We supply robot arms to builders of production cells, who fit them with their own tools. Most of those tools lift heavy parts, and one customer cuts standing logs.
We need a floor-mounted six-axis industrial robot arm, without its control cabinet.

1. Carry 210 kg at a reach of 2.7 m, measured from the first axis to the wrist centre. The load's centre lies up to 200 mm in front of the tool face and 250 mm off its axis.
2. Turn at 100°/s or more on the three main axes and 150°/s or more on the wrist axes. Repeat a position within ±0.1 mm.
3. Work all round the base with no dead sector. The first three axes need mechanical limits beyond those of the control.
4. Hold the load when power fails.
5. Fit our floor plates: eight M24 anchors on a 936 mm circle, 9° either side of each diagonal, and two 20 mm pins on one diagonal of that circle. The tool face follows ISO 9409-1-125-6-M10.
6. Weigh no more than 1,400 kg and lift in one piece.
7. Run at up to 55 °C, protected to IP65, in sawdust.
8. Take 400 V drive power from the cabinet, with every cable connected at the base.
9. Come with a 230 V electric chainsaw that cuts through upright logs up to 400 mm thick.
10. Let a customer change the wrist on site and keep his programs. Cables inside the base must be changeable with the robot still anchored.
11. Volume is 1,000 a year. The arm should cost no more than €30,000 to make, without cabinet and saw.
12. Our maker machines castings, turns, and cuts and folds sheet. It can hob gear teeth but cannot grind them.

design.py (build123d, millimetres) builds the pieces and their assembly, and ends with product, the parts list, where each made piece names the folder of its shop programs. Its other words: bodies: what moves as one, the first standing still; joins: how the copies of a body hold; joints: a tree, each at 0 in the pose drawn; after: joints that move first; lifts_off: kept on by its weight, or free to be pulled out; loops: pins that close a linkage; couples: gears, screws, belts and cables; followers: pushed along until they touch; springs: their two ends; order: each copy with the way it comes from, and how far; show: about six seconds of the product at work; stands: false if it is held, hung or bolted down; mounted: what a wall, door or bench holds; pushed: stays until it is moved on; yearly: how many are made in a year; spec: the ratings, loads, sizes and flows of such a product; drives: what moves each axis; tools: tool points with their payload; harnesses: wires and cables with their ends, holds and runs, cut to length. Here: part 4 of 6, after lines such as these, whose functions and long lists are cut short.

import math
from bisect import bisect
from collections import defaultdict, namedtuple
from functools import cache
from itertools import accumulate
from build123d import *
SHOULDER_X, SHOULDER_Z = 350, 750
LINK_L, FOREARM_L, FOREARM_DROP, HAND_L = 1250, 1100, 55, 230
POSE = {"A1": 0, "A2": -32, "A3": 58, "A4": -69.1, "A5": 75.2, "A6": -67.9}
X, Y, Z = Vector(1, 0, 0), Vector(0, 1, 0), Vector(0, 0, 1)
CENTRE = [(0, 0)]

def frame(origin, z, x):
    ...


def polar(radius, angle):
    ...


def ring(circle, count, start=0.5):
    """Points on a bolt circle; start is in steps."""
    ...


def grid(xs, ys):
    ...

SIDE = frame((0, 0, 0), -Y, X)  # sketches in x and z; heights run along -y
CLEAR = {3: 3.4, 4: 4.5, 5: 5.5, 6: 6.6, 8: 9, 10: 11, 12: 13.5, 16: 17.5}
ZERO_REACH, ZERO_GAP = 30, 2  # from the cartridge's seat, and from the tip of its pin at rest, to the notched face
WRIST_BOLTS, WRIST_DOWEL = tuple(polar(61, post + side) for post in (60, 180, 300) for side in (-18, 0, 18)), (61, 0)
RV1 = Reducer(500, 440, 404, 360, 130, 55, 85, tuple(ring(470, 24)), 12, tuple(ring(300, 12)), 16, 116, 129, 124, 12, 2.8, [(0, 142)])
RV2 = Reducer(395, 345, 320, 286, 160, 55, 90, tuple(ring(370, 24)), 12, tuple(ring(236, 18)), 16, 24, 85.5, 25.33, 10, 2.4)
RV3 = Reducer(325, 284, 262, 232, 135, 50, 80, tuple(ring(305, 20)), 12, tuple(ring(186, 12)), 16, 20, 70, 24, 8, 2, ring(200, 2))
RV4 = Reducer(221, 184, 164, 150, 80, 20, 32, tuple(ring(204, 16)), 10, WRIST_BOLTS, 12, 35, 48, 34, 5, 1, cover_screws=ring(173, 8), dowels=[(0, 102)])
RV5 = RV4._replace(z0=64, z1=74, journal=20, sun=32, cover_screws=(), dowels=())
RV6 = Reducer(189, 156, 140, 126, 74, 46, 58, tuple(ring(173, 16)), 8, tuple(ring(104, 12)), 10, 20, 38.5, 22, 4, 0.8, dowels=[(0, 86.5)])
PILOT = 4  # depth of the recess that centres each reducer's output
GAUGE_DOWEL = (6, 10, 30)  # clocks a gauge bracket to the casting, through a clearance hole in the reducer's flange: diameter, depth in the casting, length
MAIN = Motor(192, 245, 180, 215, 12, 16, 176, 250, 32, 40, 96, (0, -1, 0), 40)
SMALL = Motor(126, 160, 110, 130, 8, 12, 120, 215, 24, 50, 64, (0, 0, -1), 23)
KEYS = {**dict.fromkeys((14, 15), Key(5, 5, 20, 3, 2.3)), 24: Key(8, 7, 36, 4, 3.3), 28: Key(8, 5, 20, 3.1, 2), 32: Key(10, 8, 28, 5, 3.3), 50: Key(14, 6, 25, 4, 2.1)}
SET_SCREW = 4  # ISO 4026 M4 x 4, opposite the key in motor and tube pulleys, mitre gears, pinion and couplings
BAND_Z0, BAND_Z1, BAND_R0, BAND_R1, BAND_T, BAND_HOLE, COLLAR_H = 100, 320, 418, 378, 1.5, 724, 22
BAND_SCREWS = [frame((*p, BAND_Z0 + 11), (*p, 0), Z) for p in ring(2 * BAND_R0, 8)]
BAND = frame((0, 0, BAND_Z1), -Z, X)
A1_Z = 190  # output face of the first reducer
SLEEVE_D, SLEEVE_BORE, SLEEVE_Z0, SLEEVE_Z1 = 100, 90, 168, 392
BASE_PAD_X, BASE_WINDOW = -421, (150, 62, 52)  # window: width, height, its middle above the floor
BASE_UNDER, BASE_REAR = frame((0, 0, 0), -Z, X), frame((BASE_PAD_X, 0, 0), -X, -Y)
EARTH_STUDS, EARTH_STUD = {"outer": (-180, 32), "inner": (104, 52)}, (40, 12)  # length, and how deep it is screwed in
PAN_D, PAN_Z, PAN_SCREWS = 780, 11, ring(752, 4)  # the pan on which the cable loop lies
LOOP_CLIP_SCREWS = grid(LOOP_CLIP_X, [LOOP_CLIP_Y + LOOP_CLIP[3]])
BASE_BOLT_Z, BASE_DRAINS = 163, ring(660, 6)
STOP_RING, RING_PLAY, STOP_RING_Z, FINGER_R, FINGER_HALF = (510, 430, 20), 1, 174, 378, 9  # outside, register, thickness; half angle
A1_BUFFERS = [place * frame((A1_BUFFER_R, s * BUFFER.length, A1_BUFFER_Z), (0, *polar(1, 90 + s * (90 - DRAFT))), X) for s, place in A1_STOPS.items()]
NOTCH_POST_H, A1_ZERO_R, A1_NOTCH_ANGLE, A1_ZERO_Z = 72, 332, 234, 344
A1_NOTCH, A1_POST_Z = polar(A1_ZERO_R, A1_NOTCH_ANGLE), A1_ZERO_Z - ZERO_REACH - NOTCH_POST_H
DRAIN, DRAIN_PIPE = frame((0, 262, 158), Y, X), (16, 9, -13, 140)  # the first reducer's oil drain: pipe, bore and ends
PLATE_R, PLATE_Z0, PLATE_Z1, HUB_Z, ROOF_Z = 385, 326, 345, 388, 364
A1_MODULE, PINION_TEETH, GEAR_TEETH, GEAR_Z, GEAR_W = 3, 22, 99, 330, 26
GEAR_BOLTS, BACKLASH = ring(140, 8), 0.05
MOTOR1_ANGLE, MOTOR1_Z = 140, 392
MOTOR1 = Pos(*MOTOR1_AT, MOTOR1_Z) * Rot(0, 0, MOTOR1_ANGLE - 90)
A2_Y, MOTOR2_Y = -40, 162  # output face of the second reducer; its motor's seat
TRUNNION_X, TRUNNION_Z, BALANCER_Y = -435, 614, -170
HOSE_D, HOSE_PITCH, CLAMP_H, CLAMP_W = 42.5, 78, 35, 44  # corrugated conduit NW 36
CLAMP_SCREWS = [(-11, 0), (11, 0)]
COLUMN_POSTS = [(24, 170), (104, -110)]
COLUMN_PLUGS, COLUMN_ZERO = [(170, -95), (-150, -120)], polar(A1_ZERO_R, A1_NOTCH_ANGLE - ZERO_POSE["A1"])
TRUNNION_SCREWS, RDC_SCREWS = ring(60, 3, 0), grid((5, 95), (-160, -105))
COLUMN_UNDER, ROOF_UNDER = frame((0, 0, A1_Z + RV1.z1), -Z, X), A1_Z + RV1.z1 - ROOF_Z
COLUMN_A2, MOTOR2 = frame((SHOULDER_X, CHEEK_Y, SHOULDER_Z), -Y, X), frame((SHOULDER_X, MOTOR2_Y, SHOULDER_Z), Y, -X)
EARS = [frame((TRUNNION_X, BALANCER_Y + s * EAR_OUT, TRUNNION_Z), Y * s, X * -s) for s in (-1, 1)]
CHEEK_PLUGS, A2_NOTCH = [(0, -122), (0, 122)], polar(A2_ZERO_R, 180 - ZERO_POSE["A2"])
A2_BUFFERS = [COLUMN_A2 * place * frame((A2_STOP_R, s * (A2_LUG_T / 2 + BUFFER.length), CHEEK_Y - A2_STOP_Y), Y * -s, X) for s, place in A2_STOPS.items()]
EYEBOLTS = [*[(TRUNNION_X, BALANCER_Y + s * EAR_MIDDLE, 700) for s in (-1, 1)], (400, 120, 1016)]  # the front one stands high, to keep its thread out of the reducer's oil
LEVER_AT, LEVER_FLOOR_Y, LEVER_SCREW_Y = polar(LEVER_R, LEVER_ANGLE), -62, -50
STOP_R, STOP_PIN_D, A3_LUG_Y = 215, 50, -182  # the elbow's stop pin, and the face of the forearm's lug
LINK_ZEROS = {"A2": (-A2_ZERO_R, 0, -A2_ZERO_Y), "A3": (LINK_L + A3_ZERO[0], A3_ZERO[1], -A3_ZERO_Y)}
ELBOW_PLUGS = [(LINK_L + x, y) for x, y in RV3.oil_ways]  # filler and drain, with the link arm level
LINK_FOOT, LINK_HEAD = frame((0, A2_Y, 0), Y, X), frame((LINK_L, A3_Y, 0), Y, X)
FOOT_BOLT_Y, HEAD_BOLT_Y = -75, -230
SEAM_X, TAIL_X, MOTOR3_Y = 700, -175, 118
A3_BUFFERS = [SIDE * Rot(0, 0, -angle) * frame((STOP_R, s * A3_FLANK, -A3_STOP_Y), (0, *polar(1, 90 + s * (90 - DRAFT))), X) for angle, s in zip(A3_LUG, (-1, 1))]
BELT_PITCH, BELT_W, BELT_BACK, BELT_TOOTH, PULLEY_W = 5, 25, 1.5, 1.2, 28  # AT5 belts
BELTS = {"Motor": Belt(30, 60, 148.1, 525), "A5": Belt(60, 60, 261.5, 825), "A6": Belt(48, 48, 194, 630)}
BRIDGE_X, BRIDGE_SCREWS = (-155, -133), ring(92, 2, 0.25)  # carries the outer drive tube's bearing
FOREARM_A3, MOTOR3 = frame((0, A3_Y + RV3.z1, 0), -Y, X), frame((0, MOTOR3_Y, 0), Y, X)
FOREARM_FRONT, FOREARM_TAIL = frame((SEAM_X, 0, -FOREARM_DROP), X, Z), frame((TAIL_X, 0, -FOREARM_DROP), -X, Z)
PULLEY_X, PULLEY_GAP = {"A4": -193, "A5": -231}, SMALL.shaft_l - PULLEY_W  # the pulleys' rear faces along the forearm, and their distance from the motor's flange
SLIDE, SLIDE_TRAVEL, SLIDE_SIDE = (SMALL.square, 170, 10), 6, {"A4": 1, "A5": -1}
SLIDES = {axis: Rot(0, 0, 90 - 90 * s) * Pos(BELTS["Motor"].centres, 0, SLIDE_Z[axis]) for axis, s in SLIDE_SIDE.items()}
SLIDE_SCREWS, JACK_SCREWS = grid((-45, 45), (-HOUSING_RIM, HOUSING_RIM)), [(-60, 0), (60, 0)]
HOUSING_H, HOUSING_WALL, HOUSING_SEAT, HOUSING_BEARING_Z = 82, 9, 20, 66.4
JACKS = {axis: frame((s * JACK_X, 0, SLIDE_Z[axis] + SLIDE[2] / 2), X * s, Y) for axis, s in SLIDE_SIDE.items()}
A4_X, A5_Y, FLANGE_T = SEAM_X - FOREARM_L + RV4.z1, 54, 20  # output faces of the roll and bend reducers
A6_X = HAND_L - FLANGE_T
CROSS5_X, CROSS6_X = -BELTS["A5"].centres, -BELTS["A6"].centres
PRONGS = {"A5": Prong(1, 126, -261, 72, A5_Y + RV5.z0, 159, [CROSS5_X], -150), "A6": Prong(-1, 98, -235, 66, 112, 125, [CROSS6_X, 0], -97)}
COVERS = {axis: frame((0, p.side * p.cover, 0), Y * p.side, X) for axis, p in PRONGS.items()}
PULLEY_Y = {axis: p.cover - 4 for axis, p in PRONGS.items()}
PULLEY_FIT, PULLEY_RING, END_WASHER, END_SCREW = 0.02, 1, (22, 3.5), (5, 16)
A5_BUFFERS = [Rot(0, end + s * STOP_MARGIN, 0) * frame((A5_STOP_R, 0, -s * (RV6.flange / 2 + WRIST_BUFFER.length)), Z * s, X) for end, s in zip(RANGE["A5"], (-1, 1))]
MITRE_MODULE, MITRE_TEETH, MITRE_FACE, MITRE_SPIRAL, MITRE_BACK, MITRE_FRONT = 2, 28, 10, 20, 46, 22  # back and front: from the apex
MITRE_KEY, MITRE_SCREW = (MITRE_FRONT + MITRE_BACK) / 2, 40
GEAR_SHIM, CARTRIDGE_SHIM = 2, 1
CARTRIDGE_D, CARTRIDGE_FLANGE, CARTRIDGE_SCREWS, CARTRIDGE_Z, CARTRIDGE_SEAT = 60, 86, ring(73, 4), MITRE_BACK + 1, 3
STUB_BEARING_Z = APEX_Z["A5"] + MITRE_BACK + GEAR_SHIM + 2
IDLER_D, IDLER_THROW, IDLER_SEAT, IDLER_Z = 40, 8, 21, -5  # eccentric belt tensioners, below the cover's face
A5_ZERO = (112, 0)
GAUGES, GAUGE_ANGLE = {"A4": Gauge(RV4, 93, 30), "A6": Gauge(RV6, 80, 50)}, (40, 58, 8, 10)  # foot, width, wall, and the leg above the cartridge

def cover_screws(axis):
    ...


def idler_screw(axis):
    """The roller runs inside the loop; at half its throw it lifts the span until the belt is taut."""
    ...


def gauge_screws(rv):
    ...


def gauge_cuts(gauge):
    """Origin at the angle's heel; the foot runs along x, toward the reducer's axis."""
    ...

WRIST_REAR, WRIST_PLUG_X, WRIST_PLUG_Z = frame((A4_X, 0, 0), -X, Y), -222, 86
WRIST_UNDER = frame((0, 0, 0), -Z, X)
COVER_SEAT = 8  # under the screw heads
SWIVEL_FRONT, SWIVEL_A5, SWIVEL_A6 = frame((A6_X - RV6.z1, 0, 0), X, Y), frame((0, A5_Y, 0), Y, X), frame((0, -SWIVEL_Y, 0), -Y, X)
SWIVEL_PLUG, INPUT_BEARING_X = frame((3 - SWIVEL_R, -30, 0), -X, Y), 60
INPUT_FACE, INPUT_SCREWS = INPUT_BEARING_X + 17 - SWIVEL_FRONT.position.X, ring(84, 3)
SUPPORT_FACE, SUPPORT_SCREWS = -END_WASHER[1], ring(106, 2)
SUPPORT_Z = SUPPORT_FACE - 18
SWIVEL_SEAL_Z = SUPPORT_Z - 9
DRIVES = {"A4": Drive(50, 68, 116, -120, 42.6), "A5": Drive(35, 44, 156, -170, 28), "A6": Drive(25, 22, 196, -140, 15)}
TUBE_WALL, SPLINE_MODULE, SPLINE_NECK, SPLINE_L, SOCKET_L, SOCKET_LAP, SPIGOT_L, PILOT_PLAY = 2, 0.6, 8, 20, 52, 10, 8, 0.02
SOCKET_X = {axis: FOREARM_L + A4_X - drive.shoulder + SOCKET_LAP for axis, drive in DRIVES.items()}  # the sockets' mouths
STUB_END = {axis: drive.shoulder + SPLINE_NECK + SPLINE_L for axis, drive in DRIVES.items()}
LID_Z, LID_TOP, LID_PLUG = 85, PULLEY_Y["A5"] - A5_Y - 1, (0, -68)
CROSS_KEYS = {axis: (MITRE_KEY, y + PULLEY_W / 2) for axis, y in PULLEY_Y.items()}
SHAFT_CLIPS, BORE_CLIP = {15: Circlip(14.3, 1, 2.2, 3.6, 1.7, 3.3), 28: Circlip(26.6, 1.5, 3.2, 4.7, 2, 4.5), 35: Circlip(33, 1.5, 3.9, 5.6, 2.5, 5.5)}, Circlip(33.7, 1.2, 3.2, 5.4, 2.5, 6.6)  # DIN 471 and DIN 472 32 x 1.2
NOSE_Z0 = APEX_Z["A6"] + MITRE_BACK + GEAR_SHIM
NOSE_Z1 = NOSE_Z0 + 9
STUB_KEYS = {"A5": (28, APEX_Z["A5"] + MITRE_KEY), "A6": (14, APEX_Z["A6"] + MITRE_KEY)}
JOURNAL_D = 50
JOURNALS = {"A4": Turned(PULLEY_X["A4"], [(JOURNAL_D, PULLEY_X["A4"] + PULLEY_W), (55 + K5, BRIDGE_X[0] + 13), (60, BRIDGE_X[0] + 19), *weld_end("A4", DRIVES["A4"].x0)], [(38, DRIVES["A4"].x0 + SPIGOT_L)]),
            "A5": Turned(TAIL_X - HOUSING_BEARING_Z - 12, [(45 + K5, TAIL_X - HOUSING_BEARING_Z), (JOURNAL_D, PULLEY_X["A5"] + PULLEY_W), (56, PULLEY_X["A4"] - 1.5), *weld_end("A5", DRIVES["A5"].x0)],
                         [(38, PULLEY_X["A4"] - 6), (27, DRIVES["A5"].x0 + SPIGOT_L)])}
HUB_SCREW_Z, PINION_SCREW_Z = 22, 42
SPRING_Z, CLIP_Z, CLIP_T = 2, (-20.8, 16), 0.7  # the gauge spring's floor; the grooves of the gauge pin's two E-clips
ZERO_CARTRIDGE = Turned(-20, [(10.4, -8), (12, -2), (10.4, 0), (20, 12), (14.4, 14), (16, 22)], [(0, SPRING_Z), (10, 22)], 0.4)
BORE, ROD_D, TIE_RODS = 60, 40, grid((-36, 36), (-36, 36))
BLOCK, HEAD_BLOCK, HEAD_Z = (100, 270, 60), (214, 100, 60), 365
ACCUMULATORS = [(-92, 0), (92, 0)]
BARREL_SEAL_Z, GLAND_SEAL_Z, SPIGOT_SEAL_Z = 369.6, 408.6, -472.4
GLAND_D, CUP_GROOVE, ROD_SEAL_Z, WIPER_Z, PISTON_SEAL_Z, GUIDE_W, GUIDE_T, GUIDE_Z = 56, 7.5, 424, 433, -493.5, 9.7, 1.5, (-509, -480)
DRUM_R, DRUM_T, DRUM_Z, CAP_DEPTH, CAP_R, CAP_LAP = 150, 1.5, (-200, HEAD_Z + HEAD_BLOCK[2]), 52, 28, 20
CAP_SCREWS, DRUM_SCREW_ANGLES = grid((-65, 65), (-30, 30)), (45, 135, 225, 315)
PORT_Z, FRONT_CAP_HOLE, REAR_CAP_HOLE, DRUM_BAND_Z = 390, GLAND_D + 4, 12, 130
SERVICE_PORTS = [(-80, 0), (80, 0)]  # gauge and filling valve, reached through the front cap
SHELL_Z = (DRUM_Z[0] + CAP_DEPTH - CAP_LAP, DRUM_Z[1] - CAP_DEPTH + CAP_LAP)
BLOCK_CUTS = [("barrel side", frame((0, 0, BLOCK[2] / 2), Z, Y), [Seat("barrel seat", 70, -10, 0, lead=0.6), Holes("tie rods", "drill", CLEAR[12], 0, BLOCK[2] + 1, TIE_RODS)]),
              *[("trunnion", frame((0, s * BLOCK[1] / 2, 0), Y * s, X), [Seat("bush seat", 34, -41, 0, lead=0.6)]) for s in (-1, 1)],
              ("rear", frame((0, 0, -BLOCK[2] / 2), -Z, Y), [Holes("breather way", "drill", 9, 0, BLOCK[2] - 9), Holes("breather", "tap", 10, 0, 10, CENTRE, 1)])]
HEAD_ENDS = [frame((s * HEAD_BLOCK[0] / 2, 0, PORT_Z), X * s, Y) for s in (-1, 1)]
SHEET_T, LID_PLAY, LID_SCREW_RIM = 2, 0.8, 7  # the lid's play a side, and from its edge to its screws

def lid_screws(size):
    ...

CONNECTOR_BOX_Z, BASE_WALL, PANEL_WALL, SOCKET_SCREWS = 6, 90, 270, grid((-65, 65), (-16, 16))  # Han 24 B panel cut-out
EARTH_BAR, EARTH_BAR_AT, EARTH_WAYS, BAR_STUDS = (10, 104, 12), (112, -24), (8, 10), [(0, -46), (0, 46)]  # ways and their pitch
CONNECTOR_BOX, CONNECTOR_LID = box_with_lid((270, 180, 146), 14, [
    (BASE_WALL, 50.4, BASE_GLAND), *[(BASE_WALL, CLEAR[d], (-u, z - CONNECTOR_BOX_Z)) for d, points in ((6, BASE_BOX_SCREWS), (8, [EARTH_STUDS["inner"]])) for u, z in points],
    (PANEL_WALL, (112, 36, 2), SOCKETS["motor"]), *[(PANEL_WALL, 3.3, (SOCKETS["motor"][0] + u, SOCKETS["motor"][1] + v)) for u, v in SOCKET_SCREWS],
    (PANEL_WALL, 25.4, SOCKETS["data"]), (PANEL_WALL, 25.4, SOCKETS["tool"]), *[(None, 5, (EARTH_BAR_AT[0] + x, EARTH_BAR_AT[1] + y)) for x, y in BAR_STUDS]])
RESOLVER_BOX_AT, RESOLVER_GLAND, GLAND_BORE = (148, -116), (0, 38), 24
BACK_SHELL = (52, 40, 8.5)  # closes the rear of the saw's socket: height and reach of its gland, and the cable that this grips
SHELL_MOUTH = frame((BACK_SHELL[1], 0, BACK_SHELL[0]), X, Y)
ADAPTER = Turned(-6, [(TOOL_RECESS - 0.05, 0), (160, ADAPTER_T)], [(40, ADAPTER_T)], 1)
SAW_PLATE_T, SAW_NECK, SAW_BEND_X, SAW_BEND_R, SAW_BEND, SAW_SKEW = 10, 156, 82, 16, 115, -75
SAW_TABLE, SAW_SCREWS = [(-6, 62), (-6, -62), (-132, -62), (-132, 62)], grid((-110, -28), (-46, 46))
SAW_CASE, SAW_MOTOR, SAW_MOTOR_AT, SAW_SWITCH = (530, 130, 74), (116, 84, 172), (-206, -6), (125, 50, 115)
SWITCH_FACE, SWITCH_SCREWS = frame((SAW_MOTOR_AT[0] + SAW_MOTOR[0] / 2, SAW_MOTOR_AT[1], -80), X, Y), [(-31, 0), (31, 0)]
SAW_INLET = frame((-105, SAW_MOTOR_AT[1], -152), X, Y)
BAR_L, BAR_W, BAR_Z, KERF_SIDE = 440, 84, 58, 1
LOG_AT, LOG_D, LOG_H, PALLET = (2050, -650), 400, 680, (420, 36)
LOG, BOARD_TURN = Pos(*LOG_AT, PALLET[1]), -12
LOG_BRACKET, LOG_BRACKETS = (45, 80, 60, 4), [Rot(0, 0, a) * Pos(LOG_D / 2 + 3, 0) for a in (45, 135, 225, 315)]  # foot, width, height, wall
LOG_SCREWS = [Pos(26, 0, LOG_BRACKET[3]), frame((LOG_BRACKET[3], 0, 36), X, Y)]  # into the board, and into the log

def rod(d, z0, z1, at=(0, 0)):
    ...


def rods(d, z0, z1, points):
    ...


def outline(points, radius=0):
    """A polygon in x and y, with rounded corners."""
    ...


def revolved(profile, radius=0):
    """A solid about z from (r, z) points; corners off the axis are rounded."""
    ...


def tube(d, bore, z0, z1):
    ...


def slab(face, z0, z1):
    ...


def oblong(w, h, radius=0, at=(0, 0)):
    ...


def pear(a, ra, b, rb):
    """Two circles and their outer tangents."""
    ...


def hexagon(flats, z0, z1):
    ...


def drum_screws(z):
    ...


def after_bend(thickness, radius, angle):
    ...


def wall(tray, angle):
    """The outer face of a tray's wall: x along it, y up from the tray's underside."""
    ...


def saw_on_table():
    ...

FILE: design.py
def make_back_shell():
    """Its swivel nut seals on z = 0; the gland grips the cable."""
    high, reach, bore = BACK_SHELL
    with BuildPart() as shell:
        add([hexagon(32, 0, 11), revolved([(0, 5), (15, 5), (15, high + 14), (0, high + 14)], 5)])
        add([SHELL_MOUTH * rod(22, -reach, -4), SHELL_MOUTH * hexagon(24, -14, -4), SHELL_MOUTH * rod(18, -4, 0)])
        add([rod(25, 0, high + 9), SHELL_MOUTH * rod(17, -reach, -14), SHELL_MOUTH * rod(bore, -14, 0)], mode=Mode.SUBTRACT)
    return shell.part


def make_earth_bar():
    """The wires go in along x."""
    (wide, long, high), (count, pitch) = EARTH_BAR, EARTH_WAYS
    ways = [pitch * (k - (count - 1) / 2) for k in range(count)]
    with BuildPart() as bar:
        extrude(oblong(wide, long), high, Z)
        add(rods(7, high, high + 3, grid([0], ways)))
        add([frame((0, y, high / 2), X, Y) * rod(5.5, -wide, wide) for y in ways] + rods(CLEAR[5], 0, high, BAR_STUDS), mode=Mode.SUBTRACT)
    return bar.part


def make_saw_case():
    """The bar points along +x; z = 0 lies on the bracket."""
    (long, wide, high), (d, pad, tall) = SAW_CASE, SAW_MOTOR
    with BuildPart() as case:
        extrude(outline([(0, -wide / 2), (0, wide / 2), (-230, wide / 2), (-long, 30), (-long, -30), (-230, -wide / 2)], 16), high, Z)
        fillet(case.edges().group_by(Axis.Z)[-1], 10)
        add(rod(d, -tall, 0, SAW_MOTOR_AT))
        fillet(case.edges().group_by(Axis.Z)[0], 12)
        add(Pos(SAW_MOTOR_AT) * slab(oblong(d / 2, pad, 4, (d / 4, 0)), -SAW_SWITCH[2] - 20, 0))  # pad for the switch box
        add(Pos(SAW_MOTOR_AT) * tube(d + 2, d - 2, 26 - tall, 28 - tall), mode=Mode.SUBTRACT)  # seam of the motor's round cap
        add([Pos(SAW_MOTOR_AT) * Rot(0, 0, a) * slab(oblong(20, 4, at=(26, 0)), -tall, 2 - tall) for a in range(0, 360, 30)], mode=Mode.SUBTRACT)  # its air inlets
        add(slab(oblong(2, wide, at=(-170, 0)), high - 1, high), mode=Mode.SUBTRACT)  # seam of the sprocket's cover
        add([slab(oblong(150, BAR_W + 16, at=(-60, 0)), BAR_Z - 4, BAR_Z + 4), *rods(8, 0, 16, SAW_SCREWS), *[SWITCH_FACE * hole for hole in rods(5, -14, 0, SWITCH_SCREWS)]], mode=Mode.SUBTRACT)
        add([slab(oblong(90, 40, at=(-50, 0)), BAR_Z + z, BAR_Z + z + 2) for z in (-4.5, 2.5)])  # pads that clamp the bar
        add([slab(oblong(5, 44, at=(x, 0)), high - 2, high) for x in range(-330, -250, 14)], mode=Mode.SUBTRACT)  # air slots
        add([Pos(x, 0) * hexagon(19, high, high + 8) for x in (-30, -70)] + rods(10, BAR_Z - 5, BAR_Z + 5, [(-30, 0), (-70, 0)]))  # bar studs and nuts
        add(Pos(-long + 28, 0, -22) * Rot(64, 0, 0) * (slab(pear((45, 0), 22, (-30, 0), 32), -9, 9) - slab(pear((45, 0), 15, (-30, 0), 25), -9, 9)))  # rear handle
    return case.part


def make_saw_switch():
    with BuildPart() as box:
        extrude(Pos(0, 0, -20) * oblong(SAW_SWITCH[0], SAW_SWITCH[1], 10, (SAW_MOTOR_AT[0] + (SAW_MOTOR[0] + SAW_SWITCH[0]) / 2, SAW_MOTOR_AT[1])), SAW_SWITCH[2], -Z)
        fillet(box.edges().group_by(Axis.Z)[0], 8)
        add([SWITCH_FACE * slab(oblong(74, 24, 4), 0, 4), SAW_INLET * slab(oblong(28, 36, 10, (0, 4)), -36, 0)])
        add([SWITCH_FACE * hole for hole in rods(CLEAR[5], 0, 4, SWITCH_SCREWS)], mode=Mode.SUBTRACT)
    return box.part


def bar(inset):
    return pear((-85, 0), BAR_W / 2 - inset, (BAR_L - 38, 0), 38 - inset)


def make_saw_bar():
    with BuildPart() as blade:
        extrude(Pos(0, 0, BAR_Z) * bar(6), 2.5, Z, both=True)
        add(rods(10, BAR_Z - 5, BAR_Z + 5, [(-30, 0), (-70, 0)]), mode=Mode.SUBTRACT)
        extrude(Pos(0, 0, BAR_Z) * (bar(0) - bar(11)), 0.8, Z, both=True, mode=Mode.SUBTRACT)  # chain groove
    return blade.part

def make_saw_chain():
    path = bar(2).outer_wire()
    with BuildPart() as chain:
        extrude(Pos(0, 0, BAR_Z) * bar(2), 3, Z, both=True)
        extrude(Pos(0, 0, BAR_Z) * bar(6), 3, Z, both=True, mode=Mode.SUBTRACT)
        extrude(Pos(0, 0, BAR_Z) * (bar(4) - bar(10)), 0.75, Z, both=True)  # drive links
        cutter = slab(outline([(-7, -1), (5, -4), (3, 1), (-7, 1)]), BAR_Z - 2.6, BAR_Z + 2.6)
        add([frame(path.position_at(k / 32), Z, path.tangent_at(k / 32)) * cutter for k in range(32)])
    return chain.part


def make_log():
    bark = [polar(LOG_D / 2 - 3 + 3 * (-1) ** k + 3 * math.sin(k * k), 5 * k) for k in range(72)]
    with BuildPart() as log:
        extrude(outline(bark), LOG_H, Z)
        add(LOG.inverse() * SAW * slab(oblong(900, 400, at=(300, KERF_SIDE * (200 - BAR_W / 2 - 8))), BAR_Z - 5, BAR_Z + 5), mode=Mode.SUBTRACT)
        add([Rot(0, 0, BOARD_TURN) * place * LOG_SCREWS[1] * rod(4.2, -32, 0) for place in LOG_BRACKETS], mode=Mode.SUBTRACT)
    return log.part


def make_log_board():
    with BuildPart() as board:
        with BuildSketch():
            RectangleRounded(PALLET[0], PALLET[0], 60)
        extrude(amount=PALLET[1])
        add([Pos(0, 0, PALLET[1]) * place * LOG_SCREWS[0] * rod(4.2, -32, 0) for place in LOG_BRACKETS], mode=Mode.SUBTRACT)
    return board.part


def make_log_bracket():
    foot, width, high, wall = LOG_BRACKET
    with BuildPart() as angle:
        with BuildSketch(Plane.XZ):
            Rectangle(foot, wall, align=Align.MIN)
            Rectangle(wall, high, align=Align.MIN)
        extrude(amount=width / 2, both=True)
        add([place * revolved([(0, 0), (6, 0), (CLEAR[6] / 2, -2.7), (CLEAR[6] / 2, -wall), (0, -wall)]) for place in LOG_SCREWS], mode=Mode.SUBTRACT)
    return angle.part


def make_wood_screw():
    with BuildPart() as screw:
        add(revolved([(0, 0), (6, 0), (3, -3), (3, -22.8), (0.25, -30), (0, -30)]))
        add(hexagon(4, -2.5, 0), mode=Mode.SUBTRACT)
    return screw.part


# ---------------------------------------------------------------- where each copy sits, what holds it, and the order of assembly

LINK_ARM = Pos(SHOULDER_X, 0, SHOULDER_Z) * Rot(0, POSE["A2"], 0)
ARM = LINK_ARM * Pos(LINK_L, 0, 0) * Rot(0, POSE["A3"], 0)
ROLL = ARM * Pos(FOREARM_L, 0, -FOREARM_DROP)
WRIST = ROLL * Rot(POSE["A4"], 0, 0)
SWIVEL = WRIST * Rot(0, POSE["A5"], 0)
TOOL = SWIVEL * frame((HAND_L, 0, 0), X, Z) * Rot(0, 0, POSE["A6"])
SAW_BRACKET = TOOL * Pos(0, 0, ADAPTER.outer[-1][1])
SAW = SAW_BRACKET * Pos(SAW_BEND_X, 0) * after_bend(SAW_PLATE_T, SAW_BEND_R, SAW_BEND) * saw_on_table()
TRUNNION, EYE = Vector(TRUNNION_X, BALANCER_Y, TRUNNION_Z), (LINK_ARM * Pos(LEVER_AT[0], BALANCER_Y, LEVER_AT[1])).position
CYLINDER = frame(TRUNNION, EYE - TRUNNION, Y.cross(EYE - TRUNNION))
PISTON_AT = CYLINDER * Pos(0, 0, (EYE - TRUNNION).length)
FLIP = Rot(180, 0, 0)
BEARINGS = {"6002": (15, 32, 9), "6202": (15, 35, 11), "63-28": (28, 68, 18), "6207": (35, 72, 17), "61909": (45, 68, 12), "61910": (50, 72, 12), "61911": (55, 80, 13), "6012": (60, 95, 18)}
SHAFT_SEALS = {"Sleeve seal": (SLEEVE_D, 120, 12), "Input seal": (50, 72, 8), "Swivel seal": (CARTRIDGE_D, 80, 8), "Cartridge seal": (20, 30, 7),
               "Stub seal 15": (15, 21, 3), "Stub seal 28": (28, 35, 4)}
PLACES, BODIES, JOINS = defaultdict(list), defaultdict(list), []


def put(piece, on, *places):
    """Places copies of a piece on a body, and gives their names."""
    names = [f"{piece}-{len(PLACES[piece]) + k + 1}" for k in range(len(places))]
    PLACES[piece] += places
    BODIES[on] += names
    return names


def up(z):
    return Pos(0, 0, z)


def spot(place, *point):
    return [round(v, 3) for v in (place * Pos(*point)).position]


def way(place, direction=Z):
    return [round(v, 6) for v in (place * Pos(direction)).position - place.position]


def step(names, place, travel):
    """They come along the z of place: from above it, or from below if travel is negative."""
    return {"put": names, "from": way(place, Z * math.copysign(1, travel)), "travel": abs(travel)}


def fit(piece, on, place, travel, into=None, join="press"):
    names = put(piece, on, place)
    if into:
        JOINS.append([names[0], into, join])
    return step(names, place, travel)


def screws(size, on, side, z, points):
    return step(put(f"Screw {size}", on, *[side * Pos(x, y, z) for x, y in points]), side, float(size.split("x")[1]) + 1)


def sidelong_screws(size, on, side, z, points, aside, sunk=0):
    """Screws with little room over their heads, each brought in from its own side."""
    return [{"put": screws(size, on, side, z, [p])["put"], "path": [way(side, Z * (float(size.split("x")[1]) + sunk + 1)), way(side, aside(Vector(p)))]} for p in points]


def group(name, parts, place, travel):
    return [{"group": name, "steps": parts}, step([f"@{name}"], place, travel)]


def bearing(size, place, travel, inner, outer):
    """inner, outer: the body and the copy that each ring is pressed to. Shaft seats of j5 are drawn size for size."""
    names = put(f"Bearing {size} inner", inner[0], place) + put(f"Bearing {size} outer", outer[0], place)
    JOINS.extend([name, seat[1], "press"] for name, seat in zip(names, (inner, outer)))
    return step(names, place, travel)


def key(on, shaft, place, d, z):
    """The tight fit (P9) is drawn size for size."""
    names = put("Key {}x{}x{}".format(*KEYS[d]), on, place * Pos(d / 2 - KEYS[d].seat, 0, z))
    JOINS.append([names[0], shaft, "press"])
    return {"put": names, "from": way(place, X), "travel": 6}


def hub(piece, on, place, travel, bore, z, pressed_on=None):
    """A keyed hub goes on with its set screw started; the screw is run down once the hub sits."""
    names, seat = put(piece, on, place), place * frame((-bore / 2 - SET_SCREW, 0, z), -X, Z)
    if pressed_on:
        JOINS.append([names[0], pressed_on, "press"])
    return group(f"hub {len(PLACES['Set screw']) + 1}", [{"put": names}, fit("Set screw", on, seat, 30)], place, travel)


def pulley(piece, on, place, travel, shaft, turned=False):
    return hub(piece, on, place * up(PULLEY_W) * FLIP if turned else place, -travel if turned else travel, PULLEYS[piece][1], PULLEY_W / 2, shaft)


def wrist_pulley(axis, on, place, shaft, turned=False):
    top = place * up(PULLEY_W)
    return [fit(f"{axis} pulley", on, top * FLIP if turned else place, -40 if turned else 40, shaft), fit("End washer", on, top, 10), fit("End screw", on, top * up(END_WASHER[1]), END_SCREW[1] + 1)]


def mitre(piece, on, apex, shaft):
    return hub(piece, on, apex, -90, MITRE_GEARS[piece][0], MITRE_SCREW, shaft)


def drive_tube(axis, place):
    """A tube with its two ends welded on; the z of place is the forearm's x."""
    on, name, x0 = f"{axis} tube", f"{axis} drive tube", DRIVES[axis].x0
    rear = (f"{axis} tube journal", on, place) if axis in JOURNALS else (f"{axis} tube socket", on, place * up(x0 - SOCKET_L))
    return [{"put": put(name, on, place * up(x0))}, fit(f"{axis} tube socket", on, place * up(SOCKET_X[axis]) * FLIP, -12, f"{name}-1", "weld"), fit(*rear, -12, f"{name}-1", "weld")]


def zero_cartridge(axis, on, place):
    """The spring lifts the pin by its upper clip, until the lower one meets the cartridge's nose."""
    pin, ZEROS[axis] = f"{axis} gauge pin", (on, place)
    clip = lambda z: {"put": put("E-clip", pin, place * up(z)), "from": way(place, -X), "travel": 9}
    return group(f"{axis} zero cartridge", [
        {"put": put("Zero cartridge", on, place)},
        fit("Gauge spring", on, place * up(SPRING_Z), 24),
        *group(pin, [{"put": put("Gauge pin", pin, place)}, clip(CLIP_Z[1])], place, 50),
        clip(ZERO_CARTRIDGE.start - CLIP_T)], place, 32) + [fit("Cartridge cap", on, place * up(ZERO_CARTRIDGE.outer[-1][1]), 10)]


def gauged_screws(axis, on, place, short, long):
    """The screws round a wrist reducer's flange; the two on its +y side also hold the gauge bracket, which goes over the dowel and is pushed against the reducer."""
    gauge, rv = GAUGES[axis], REDUCERS[axis]
    flange = place * frame((0, 0, rv.z0), -Z, Y)
    heel = flange * frame((gauge.notch_r + ZERO_REACH, 0, 0), Z, -X)
    return [*sidelong_screws(short, on, flange, 0, rv.case_bolts[1:-1], lambda p: p), {"put": put(f"{axis} gauge bracket", on, heel), "path": [way(heel, Z * (GAUGE_ANGLE[2] + 1)), way(heel, X * -50)]},
            *sidelong_screws(long, on, flange, GAUGE_ANGLE[2], gauge_screws(rv), lambda p: Y * 10 * p.Y), *zero_cartridge(axis, on, heel * gauge_cuts(gauge)[1][1])]


def dowel_for_gauge(axis, on, place, casting):
    rv = REDUCERS[axis]
    return fit("Gauge dowel", on, place * frame((*rv.dowels[0], rv.z1 + GAUGE_DOWEL[1]), -Z, X), 20, casting)


def sealed(piece, on, place, seals, travel):
    """A piece with its seals, each given by its name, its place and its way in."""
    return group(piece.lower(), [{"put": put(piece, on, place)}, *[fit(seal, on, place * at, way_in) for seal, at, way_in in seals]], place, travel)


def seams(piece, on, place, tray):
    corners = [place * Rot(0, 0, a) * Pos(tray.size[a // 90 % 2] / 2 - 2 * SHEET_T, tray.size[1 - a // 90 % 2] / 2 - 2 * SHEET_T) for a in range(0, 360, 90)]
    names = put(f"{piece} seam", on, *corners)
    JOINS.extend([name, f"{piece}-1", "glue"] for name in names)
    return {"put": names, "in_place": "poured"}


def reducer(axis, case, case_at, out, out_at, drive, drive_at):
    rv, name = REDUCERS[axis], f"{axis} reducer"
    return (put(f"{name} case", case, case_at) + put(f"{name} bearing", case, case_at, case_at * up(0.51 * rv.length)) + put(f"{name} lip seal", case, case_at * up(0.125 * rv.length + 0.5) * FLIP)
            + put(f"{name} O-ring", case, case_at * up(rv.z1 + 2.85)) + put(f"{name} carrier", out, out_at) + put(f"{name} front disc", out, out_at) + put(f"{name} rear disc", out, out_at)
            + put(f"{name} crank", out, *[out_at * Pos(p) for p in ring(2 * rv.crank, 3, 0)]) + put(f"{name} input bearing", out, out_at) + put(f"{name} input gear", drive, drive_at))


def motor(size, on, rotor, place, rotor_at=None):
    m = MAIN if size == "Main" else SMALL
    fixed = [name for part in ("housing", "stator", "brake", "resolver") for name in put(f"{size} motor {part}", on, place)]
    return fixed + put(f"{size} motor bearing", on, place * up(3), place * up(0.77 * m.length)) + put(f"{size} motor rotor", rotor, rotor_at or place)


def cable_post(on, place, angle):
    """A stand-off for a cable tie; the bundle lies across its top at this angle."""
    POSTS.append(place * Rot(0, 0, angle))
    return fit("Cable post", on, POSTS[-1], 12)


def hose_clamp(on, place, length):
    """place: on the face that carries it, x along the hoses."""
    middle = place * up(CLAMP_H)
    CLAMPS.append((f"Hose clamp-{len(PLACES['Hose clamp']) + 2}", middle))
    return [fit("Hose clamp", on, middle * FLIP, -30), fit("Hose clamp", on, middle, 30), screws(f"M8x{length}", on, middle, CLAMP_H, CLAMP_SCREWS)]


def lid(piece, on, top, box, cover):
    gasket = fit(f"{piece} gasket", on, top, cover.size[2], f"{piece}-1", "glue")
    closing = group(piece.lower(), [{"put": put(piece, on, top)}, seams(piece, on, top, cover), gasket], top, -cover.size[2])
    return [*closing, *[screws("ST4.2x9.5", on, top * wall(cover, a), 0, [(u, cover.size[2] - LID_SCREW_RIM) for angle, u in lid_screws(box.size) if angle == a]) for a in (0, 180)]]


def earth_stud(place, sheet=0):
    """The first nut locks the stud and presses the contact washer into bare metal; the lug lies between the two washers, under the second nut."""
    stack = (("Contact washer", 1.4), ("Nut M8", 6.8), ("Washer M8", 1.6), ("Washer M8", 1.6), ("Nut M8", 6.8))
    seats = [place * up(z) for z in accumulate((high for _, high in stack), initial=sheet)]
    LUGS.append(seats[3])
    pieces = [("Earth stud", place * up(EARTH_STUD[0] - EARTH_STUD[1])), *[(name, seat) for (name, _), seat in zip(stack, seats)]]
    return [{"put": put(name, "base", seat), "path": [way(place, Z * 30), [0, 0, CONNECTOR_BOX.size[2]]]} for name, seat in pieces]


def belt(axis, on, place, travel):
    return fit(f"{axis} belt", on, place * up((PULLEY_W - BELT_W) / 2), travel)


REDUCERS = {"A1": RV1, "A2": RV2, "A3": RV3, "A4": RV4, "A5": RV5, "A6": RV6}
PULLEYS = {"Motor pulley": (BELTS["Motor"].driver, SMALL.shaft), "Tube pulley": (BELTS["Motor"].driven, JOURNAL_D), **{f"{axis} pulley": (BELTS[axis].driver, 15) for axis in PRONGS}}  # teeth, bore
MITRE_GEARS = {"Mitre gear": (15, CARTRIDGE_Z, 1), "Mitre gear 14": (14, MITRE_BACK, -1), "Mitre gear 28": (28, MITRE_BACK, -1)}  # bore, thrust face, hand
CLAMPS, POSTS, LUGS, ZEROS = [], [], [], {}

# A1: base, band, column
A1_AT, CONNECTOR_AT = up(A1_Z), Pos(BASE_PAD_X - CONNECTOR_BOX.size[1] / 2, 0, CONNECTOR_BOX_Z) * Rot(0, 0, -BASE_WALL)
GEAR_AT, PINION_AT = Rot(0, 0, MOTOR1_ANGLE + 180 / GEAR_TEETH), MOTOR1 * Rot(0, 0, 270)
PANEL, BASE_GLAND_AT = CONNECTOR_AT * wall(CONNECTOR_BOX, PANEL_WALL), BASE_REAR * Pos(0, BASE_WINDOW[2], SHEET_T)
BAR_AT = CONNECTOR_AT * Pos(*EARTH_BAR_AT, SHEET_T)
ORDER = [
    {"put": put("Base", "base", Pos())},
    fit("Cable sleeve", "base", Pos(), 40, "Base-1"),
    fit("Stop ring", "stop ring", up(STOP_RING_Z) * Rot(0, 0, 180), 230),
    *[fit("Stop buffer", "base", seat, 16) for seat in A1_BUFFERS],
    fit("Notch post", "base", Pos(*A1_NOTCH, A1_POST_Z), 20),
    fit("Drain pipe", "base", DRAIN, 180),
    fit("Port plug", "base", DRAIN * up(DRAIN_PIPE[3]), 12),
    *group("column", [
        {"put": reducer("A1", "column", A1_AT, "base", A1_AT, "A1 gear", A1_AT * GEAR_AT)},
        fit("Centre gear", "A1 gear", up(GEAR_Z) * GEAR_AT, 30),
        screws("M8x25", "A1 gear", GEAR_AT, GEAR_Z + GEAR_W - 9, GEAR_BOLTS),
        *group("turntable", [{"put": put("Column", "column", Pos())}, fit("Sleeve seal", "column", up(ROOF_Z), -30, "Column-1")], Pos(), 200),
        screws("M12x50", "column", COLUMN_UNDER, RV1.z1 - RV1.z0, RV1.case_bolts)], Pos(), 260),
    screws("M16x50", "base", BASE_UNDER, -BASE_BOLT_Z, RV1.out_bolts),
    *group("pan", [{"put": put("Cable pan", "base", up(PAN_Z - SHEET_T))},
                   *[fit("Clinch nut", "base", Pos(*p, PAN_Z - SHEET_T) * FLIP, 10, "Cable pan-1") for p in LOOP_CLIP_SCREWS]], Pos(), -20),
    screws("M6x12", "base", BASE_UNDER, SHEET_T - PAN_Z, PAN_SCREWS),
    *[{"put": put("Base band", "base", half), "from": way(half, Y), "travel": 430} for half in (BAND, BAND * Rot(0, 0, 180))],
    *[screws("M6x12", "base", place, BAND_T, CENTRE) for place in BAND_SCREWS],
    *group("first motor", [
        {"put": motor("Main", "column", "A1 rotor", MOTOR1, PINION_AT)},
        *hub("Motor pinion", "A1 rotor", PINION_AT * up(GEAR_Z - 1 - MOTOR1_Z), -50, MAIN.shaft, PINION_SCREW_Z, "Main motor rotor-1")], Pos(), 90),
    screws("M12x30", "column", MOTOR1, MAIN.flange, ring(MAIN.circle, 4)),
    *[fit("Oil plug", "column", Pos(*p, HUB_Z - 2), 16) for p in COLUMN_PLUGS],
    *[cable_post("column", Pos(*p, HUB_Z - 2), angle) for p, angle in zip(COLUMN_POSTS, (90, -90))],
    *[fit("Eyebolt", "column", Pos(p), 40) for p in EYEBOLTS],
    *zero_cartridge("A1", "column", Pos(*COLUMN_ZERO, A1_ZERO_Z))]

# A2: link arm
A2_AT, RESOLVER_AT = COLUMN_A2 * up(RV2.z1) * FLIP, EARS[0] * Pos(RESOLVER_BOX_AT)
ORDER += [
    step(reducer("A2", "column", A2_AT, "link arm", LINK_ARM * LINK_FOOT, "A2 rotor", A2_AT * Rot(0, 0, 180)), COLUMN_A2, 200),
    screws("M12x55", "column", COLUMN_A2, RV2.z1 - RV2.z0, RV2.case_bolts),
    fit("Notch post", "column", COLUMN_A2 * Pos(A2_NOTCH), 20),
    *[fit("Stop buffer", "column", seat, 16) for seat in A2_BUFFERS],
    fit("Input seal", "column", MOTOR2 * up(-13), 30, "Column-1"),
    step(motor("Main", "column", "A2 rotor", MOTOR2), MOTOR2, 140),
    screws("M12x30", "column", MOTOR2, MAIN.flange, ring(MAIN.circle, 4)),
    *[fit("Oil plug", "column", MOTOR2 * Pos(p), 16) for p in CHEEK_PLUGS],
    *group("link arm", [
        {"put": put("Link arm", "link arm", LINK_ARM)},
        fit("Stop pin", "link arm", LINK_ARM * LINK_HEAD * Pos(0, -STOP_R, PILOT), 60, "Link arm-1"),
        *[s for axis, at in LINK_ZEROS.items() for s in zero_cartridge(axis, "link arm", LINK_ARM * SIDE * Pos(at))]], SIDE, 400),
    screws("M16x60", "link arm", LINK_ARM * SIDE, -FOOT_BOLT_Y, RV2.out_bolts),
    fit("Oil plug", "link arm", LINK_ARM * SIDE * up(-FOOT_BOLT_Y), 16)]

# Counterbalance
LEVER = frame((EYE.X, 0, EYE.Z), Y, X)
FRONT_CAP, HEAD_UNDER = CYLINDER * up(DRUM_Z[1]) * FLIP, CYLINDER * up(HEAD_Z) * FLIP
ORDER += [
    fit("Lever spacer", "link arm", LEVER, -40),
    {"group": "counterbalance", "steps": [
        {"put": put("Cylinder head", "cylinder", CYLINDER)},
        *sealed("Gland", "cylinder", CYLINDER, [("Rod seal", up(ROD_SEAL_Z) * FLIP, -30), ("Rod wiper", up(WIPER_Z), 12), ("Gland seal", up(GLAND_SEAL_Z), 40)], -80),
        *group("rod", [
            {"put": put("Piston rod", "piston rod", PISTON_AT)},
            fit("Spigot seal", "piston rod", PISTON_AT * up(SPIGOT_SEAL_Z), -45),
            *sealed("Piston", "piston rod", PISTON_AT, [("Piston seal", up(PISTON_SEAL_Z), -30)], -50),
            {"put": put("Guide ring", "piston rod", *[PISTON_AT * up(z) for z in GUIDE_Z]), "in_place": "opened"}], CYLINDER, -400),
        *sealed("Cylinder barrel", "cylinder", CYLINDER, [("Barrel seal", up(BARREL_SEAL_Z), 12)], -200),
        step(put("Tie rod", "cylinder", *[CYLINDER * Pos(*p, HEAD_Z + 18) for p in TIE_RODS]), CYLINDER, -30),
        *[fit("Accumulator", "cylinder", HEAD_UNDER * Pos(p), 20) for p in ACCUMULATORS],
        fit("Trunnion block", "cylinder", CYLINDER, -100),
        step(put("Nut M12", "cylinder", *[CYLINDER * FLIP * Pos(*p, BLOCK[2] / 2) for p in TIE_RODS]), CYLINDER, -25),
        *[fit("Trunnion bush", "cylinder", CYLINDER * side * up(-40), 50, "Trunnion block-1") for _, side, _ in BLOCK_CUTS[1:3]],
        fit("Breather", "cylinder", CYLINDER * BLOCK_CUTS[3][1], 12),
        *[fit(name, "cylinder", CYLINDER * end, 12) for name, end in zip(("Port plug", "Bursting disc"), HEAD_ENDS)],
        fit("Drum front cap", "cylinder", FRONT_CAP, -400),
        screws("M6x12", "cylinder", CYLINDER, DRUM_Z[1] + DRUM_T, CAP_SCREWS),
        *[fit(name, "cylinder", CYLINDER * Pos(*p, DRUM_Z[1]), 14) for name, p in zip(("Pressure gauge", "Filling valve"), SERVICE_PORTS)],
        fit("Drum shell", "cylinder", CYLINDER, -480),
        fit("Drum rear cap", "cylinder", CYLINDER * up(DRUM_Z[0]), -40),
        fit("Drum band", "cylinder", CYLINDER * up(DRUM_BAND_Z), 320, "Drum shell-1", "clamp"),
        *[screws("ST4.2x9.5", "cylinder", CYLINDER * place, 0, [(0, 0), (SHELL_Z[1] - SHELL_Z[0] - CAP_LAP, 0)]) for place in drum_screws(SHELL_Z[0] + CAP_LAP / 2)],
        step(put("Rod eye", "piston rod", PISTON_AT) + put("Rod eye ball", "link arm", LEVER * up(BALANCER_Y)), CYLINDER, 50)]},
    step(["@counterbalance"], CYLINDER * frame((0, 0, 0), -X, Y), 500),
    *[s for ear in EARS for s in (fit("Trunnion pin", "column", ear, 130), screws("M8x25", "column", ear, 10, TRUNNION_SCREWS))],
    fit("Lever pin", "link arm", LEVER, -150),
    *sidelong_screws("M12x30", "link arm", LEVER, LEVER_SCREW_Y, CENTRE, lambda p: Y * -300, A2_Y + PILOT - LEVER_SCREW_Y)]
JOINS += [["Gland-1", "Cylinder head-1", "press"], ["Rod wiper-1", "Gland-1", "press"]]

# A3: forearm
A3_AT = ARM * FOREARM_A3 * up(RV3.z1) * FLIP
SHAFTS = ARM * frame((0, 0, -FOREARM_DROP), X, Z)  # z is the forearm's x
ORDER += [
    *group("forearm", [
        {"put": put("Forearm", "forearm", ARM)},
        fit("Input seal", "forearm", ARM * FOREARM_A3 * up(-64) * FLIP, -90, "Forearm-1"),
        step(reducer("A3", "forearm", A3_AT, "link arm", LINK_ARM * LINK_HEAD, "A3 rotor", A3_AT), A3_AT, -320),
        screws("M12x50", "forearm", ARM * FOREARM_A3, RV3.z1 - RV3.z0, RV3.case_bolts),
        *[fit("Elbow buffer", "forearm", ARM * seat, 14) for seat in A3_BUFFERS]], A3_AT, 200),
    screws("M16x55", "link arm", LINK_ARM * SIDE * Pos(LINK_L, 0), -HEAD_BOLT_Y, RV3.out_bolts),
    fit("Oil plug", "link arm", LINK_ARM * SIDE * Pos(LINK_L, 0, -HEAD_BOLT_Y), 16),
    *[fit("Port plug", "link arm", LINK_ARM * SIDE * Pos(*p, -HEAD_BOLT_Y), 12) for p in ELBOW_PLUGS],
    step(motor("Main", "forearm", "A3 rotor", ARM * MOTOR3), ARM * MOTOR3, 60),
    screws("M12x30", "forearm", ARM * MOTOR3, MAIN.flange, ring(MAIN.circle, 4))]

# Wrist: built and filled with oil on a bench, and changed as one unit
HALF_TOOTH = Rot(0, 0, 180 / MITRE_TEETH)
CROSS5, CROSS6, THROUGH6 = WRIST * frame((CROSS5_X, 0, 0), Y, X), WRIST * frame((CROSS6_X, 0, 0), -Y, X), WRIST * frame((0, 0, 0), -Y, X)
APEX5, APEX6, APEX_IN = WRIST * frame((CROSS5_X, 0, 0), -X, Y), WRIST * frame((CROSS6_X, 0, 0), -X, Y), SWIVEL * frame((0, 0, 0), X, Z)
A4_AT, A5_AT, A6_AT, STUB_AT = ROLL * frame((A4_X, 0, 0), -X, Z), WRIST * SWIVEL_A5, SWIVEL * frame((A6_X, 0, 0), -X, Z), WRIST * WRIST_REAR
IDLERS = [WRIST * side * Pos(*idler_screw(axis), IDLER_Z) for axis, side in COVERS.items()]
*FLANGE_REDUCER, FLANGE_INPUT = reducer("A6", "swivel", A6_AT, "flange", TOOL * up(-FLANGE_T) * FLIP, "A6 input", A6_AT)


def cartridge(axis, number, on, place, shaft_at, belt_at=None):
    """A cross shaft with its mitre gear, in two bearings with an oil seal between them. belt_at: the place of a belt that goes on before its pulley."""
    shaft, housing, y = (on, f"{axis} cross shaft-{number}"), ("wrist", f"{axis} bearing cartridge-{number}"), PULLEY_Y[axis]
    return [fit("Cartridge shim", "wrist", place * up(PRONGS[axis].floor - CARTRIDGE_SHIM), 50), *group(f"{axis} cartridge {number}", [
        {"put": put(f"{axis} bearing cartridge", "wrist", place)},
        bearing("6202", place * up(CARTRIDGE_Z), -20, shaft, housing),
        fit("Cartridge seal", "wrist", place * up(y - 20), 30, housing[1]),
        fit(f"{axis} cross shaft", on, shaft_at, 140),
        bearing("6202", place * up(y - 12), 50, shaft, housing),
        fit("Pulley ring", on, shaft_at * up(y - PULLEY_RING), 40),
        *[key(on, shaft[1], shaft_at, 15, z) for z in CROSS_KEYS[axis]],
        *mitre("Mitre gear", on, shaft_at, shaft[1])], place, 150),
        screws("M5x16", "wrist", place, PRONGS[axis].floor + CARTRIDGE_SEAT, CARTRIDGE_SCREWS),
        *([belt(axis, "wrist", belt_at * up(y), 40)] if belt_at else []),
        *wrist_pulley(axis, on, shaft_at * up(y), shaft[1], turned=bool(belt_at))]


ORDER += [
    dowel_for_gauge("A4", "forearm", A4_AT, "Forearm-1"),
    *group("wrist", [
        {"put": put("Wrist body", "wrist", WRIST)},
        fit("Wrist diamond pin", "wrist", STUB_AT * frame((*WRIST_DOWEL, -12), Z, Y), 20, "Wrist body-1"),
        *[fit("Wrist buffer", "wrist", WRIST * seat, 14) for seat in A5_BUFFERS],
        *group("swivel", [
            {"put": put("Swivel housing", "swivel", SWIVEL)},
            fit("Wrist diamond pin", "swivel", SWIVEL * SWIVEL_A5 * frame((*WRIST_DOWEL, -12), Z, Y), 60, "Swivel housing-1"),
            dowel_for_gauge("A6", "swivel", A6_AT, "Swivel housing-1"),
            fit("Swivel seal", "swivel", SWIVEL * SWIVEL_A6 * up(SWIVEL_SEAL_Z), 40, "Swivel housing-1"),
            bearing("6012", SWIVEL * SWIVEL_A6 * up(SUPPORT_Z), 30, ("wrist", "A6 bearing cartridge-2"), ("swivel", "Swivel housing-1")),
            *[s for p in SUPPORT_SCREWS for s in (fit("End washer", "swivel", SWIVEL * SWIVEL_A6 * Pos(*p, SUPPORT_FACE), 10), fit("End screw", "swivel", SWIVEL * SWIVEL_A6 * Pos(p), END_SCREW[1] + 1))],
            *group("flange input", [
                {"put": [FLANGE_INPUT]},
                bearing("6207", APEX_IN * up(INPUT_BEARING_X), -60, ("A6 input", "A6 reducer input gear-1"), ("swivel", "Swivel housing-1")),
                fit("Shaft circlip 35", "A6 input", APEX_IN * up(INPUT_BEARING_X - SHAFT_CLIPS[35].t), -45),
                fit("Shim pack 14", "A6 input", APEX_IN * up(MITRE_BACK), -30),
                key("A6 input", "A6 reducer input gear-1", APEX_IN, 14, MITRE_KEY),
                *mitre("Mitre gear 14", "A6 input", APEX_IN, "A6 reducer input gear-1")], APEX_IN, 160),
            step(put("Bearing washer", "swivel", *[SWIVEL * SWIVEL_FRONT * Pos(*p, INPUT_FACE) for p in INPUT_SCREWS]), APEX_IN, 100),
            screws("M6x12", "swivel", SWIVEL * SWIVEL_FRONT, INPUT_FACE + 1.6, INPUT_SCREWS),
            step(FLANGE_REDUCER, APEX_IN, 60),
            *gauged_screws("A6", "swivel", A6_AT, "M8x30", "M8x35"),
            fit("Tool flange", "flange", TOOL, 30),
            screws("M10x25", "flange", TOOL, -11, RV6.out_bolts),
            fit("Oil plug", "swivel", SWIVEL * SWIVEL_PLUG, 16)], APEX5, -260),
        step(reducer("A5", "wrist", A5_AT, "swivel", SWIVEL * SWIVEL_A5, "A5 input", A5_AT), A5_AT, 120),
        screws("M12x90", "swivel", SWIVEL * SWIVEL_A5, 62, RV5.out_bolts),
        *group("reducer lid", [
            {"put": put("Reducer lid", "wrist", A5_AT)},
            fit("Cartridge seal", "wrist", A5_AT * up(81.5), 30, "Reducer lid-1"),
            bearing("6202", A5_AT * up(LID_TOP - 11), 20, ("A5 input", "A5 reducer input gear-1"), ("wrist", "Reducer lid-1")),
            fit("Port plug", "wrist", A5_AT * Pos(*LID_PLUG, LID_Z), 12)], A5_AT, 60),
        screws("M10x40", "wrist", A5_AT, LID_Z, RV5.case_bolts),
        fit("Pulley ring", "A5 input", A5_AT * up(LID_TOP), 40),

        key("A5 input", "A5 reducer input gear-1", A5_AT, 15, CROSS_KEYS["A5"][1] - A5_Y),
        *wrist_pulley("A5", "A5 input", A5_AT * up(PULLEY_Y["A5"] - A5_Y), "A5 reducer input gear-1"),
        *group("stubs", [
            {"put": put("A5 stub", "A5 tube", STUB_AT)},
            fit("Needle bearing 15", "A5 tube", STUB_AT * up(STUB_END["A5"] - 16), 20, "A5 stub-1"),
            fit("Stub seal 15", "A5 tube", STUB_AT * up(STUB_END["A5"] - 3.5), 10, "A5 stub-1"),
            bearing("63-28", STUB_AT * up(STUB_BEARING_Z), 250, ("A5 tube", "A5 stub-1"), ("wrist", "Wrist body-1")),
            fit("Shaft circlip 28", "A5 tube", STUB_AT * up(STUB_BEARING_Z + 18), 230),
            fit("Shim pack 28", "A5 tube", APEX5 * up(MITRE_BACK), -70),
            key("A5 tube", "A5 stub-1", STUB_AT, *STUB_KEYS["A5"]),
            *mitre("Mitre gear 28", "A5 tube", APEX5, "A5 stub-1"),
            fit("Stub nose", "A5 tube", STUB_AT, -30, "A5 stub-1"),
            *group("inner stub", [
                {"put": put("A6 stub", "A6 tube", STUB_AT)},
                fit("Shaft circlip 15", "A6 tube", STUB_AT * up(NOSE_Z1), -45),
                bearing("6002", STUB_AT * up(NOSE_Z0), -45, ("A6 tube", "A6 stub-1"), ("A5 tube", "Stub nose-1"))], STUB_AT, -360),
            fit("Bore circlip", "A5 tube", STUB_AT * up(NOSE_Z0 - BORE_CLIP.t), -35),
            fit("Shim pack 14", "A6 tube", APEX6 * up(MITRE_BACK), -30),
            key("A6 tube", "A6 stub-1", STUB_AT, *STUB_KEYS["A6"]),
            *mitre("Mitre gear 14", "A6 tube", APEX6, "A6 stub-1")], STUB_AT, 170),
        fit("Stub spacer", "wrist", STUB_AT, 270),
        *cartridge("A5", 1, "A5 cross shaft", CROSS5, CROSS5 * HALF_TOOTH, CROSS5),
        *cartridge("A6", 1, "A6 cross shaft", CROSS6, CROSS6 * HALF_TOOTH),
        *cartridge("A6", 2, "A6 through shaft", THROUGH6, SWIVEL * frame((0, 0, 0), -Y, X) * HALF_TOOTH, CROSS6),
        *[s for place in IDLERS for s in (fit("Belt tensioner", "wrist", place, 40), screws("M8x35", "wrist", place, IDLER_SEAT, CENTRE))],
        *zero_cartridge("A5", "wrist", WRIST * COVERS["A6"] * Pos(A5_ZERO)),
        *[s for axis, side in COVERS.items() for s in (fit(f"{axis} belt cover", "wrist", WRIST * side, 40), screws("M5x16", "wrist", WRIST * side, COVER_SEAT, cover_screws(axis)))],
        fit("Oil plug", "wrist", WRIST * WRIST_UNDER * Pos(WRIST_PLUG_X, 0, WRIST_PLUG_Z), 16),
        *group("roll reducer", [
            {"put": reducer("A4", "forearm", A4_AT, "wrist", STUB_AT, "A4 tube", A4_AT)},
            fit("Needle bearing 28", "A4 tube", A4_AT * up(STUB_END["A4"] - 21), 30, "A4 reducer input gear-1"),
            fit("Stub seal 28", "A4 tube", A4_AT * up(STUB_END["A4"] - 4.5), 10, "A4 reducer input gear-1")], A4_AT, 240),
        screws("M12x90", "wrist", STUB_AT, 62, RV4.out_bolts),
        *group("input housing", [
            {"put": put("Wrist input housing", "forearm", A4_AT)},
            bearing("61910", A4_AT * up(82), 30, ("A4 tube", "A4 reducer input gear-1"), ("forearm", "Wrist input housing-1")),
            fit("Input seal", "forearm", A4_AT * up(95), 20, "Wrist input housing-1")], A4_AT, 160),
        screws("M5x16", "forearm", A4_AT, RV4.length + 8, RV4.cover_screws)], SHAFTS, 210),
    *gauged_screws("A4", "forearm", A4_AT, "M10x35", "M10x40")]  # A4 is turned by hand, to bring each screw beside the neck's flat side

# Drive tubes, belts and wrist motors, from behind the elbow
TAIL, TUBES = ARM * FOREARM_TAIL, WRIST * frame((-FOREARM_L, 0, 0), X, Y)
WRIST_MOTOR_AT = {axis: TAIL * seat * Rot(0, 0, 90) for axis, seat in {**{a: Pos(slide.position) * up(SLIDE[2]) for a, slide in SLIDES.items()}, "A6": up(HOUSING_H)}.items()}
ROTOR6, BRIDGE_AT = TUBES * up(TAIL_X - HOUSING_H), TAIL * up(TAIL_X - BRIDGE_X[0])


def tube_pulley(axis, place):
    belt_at = SHAFTS * Rot(0, 0, 90 + 90 * SLIDE_SIDE[axis]) * Pos(-BELTS["Motor"].centres, 0, PULLEY_X[axis])
    return [*pulley("Tube pulley", f"{axis} tube", place * up(PULLEY_X[axis]), -60, f"{axis} tube journal-1", turned=True), belt("Motor", "forearm", belt_at, -60)]


def belt_motor(axis):
    place, slide, on = WRIST_MOTOR_AT[axis], TAIL * SLIDES[axis], f"{axis} rotor"
    return [*group(f"{axis} motor", [
        {"put": motor("Wrist", "forearm", on, place)},
        fit("Motor slide", "forearm", slide, -60),
        screws("M8x20", "forearm", place, SMALL.flange, ring(SMALL.circle, 4)),
        *pulley("Motor pulley", on, place * FLIP * up(PULLEY_GAP), 40, f"Wrist motor rotor-{len(PLACES['Wrist motor rotor'])}")], place, 60),
        step(put("Washer M8", "forearm", *[slide * Pos(*p, SLIDE[2]) for p in SLIDE_SCREWS]), slide, 10),
        screws("M8x25", "forearm", slide, SLIDE[2] + 1.6, SLIDE_SCREWS),
        screws("M6x25", "forearm", TAIL * JACKS[axis], 0, JACK_SCREWS)]
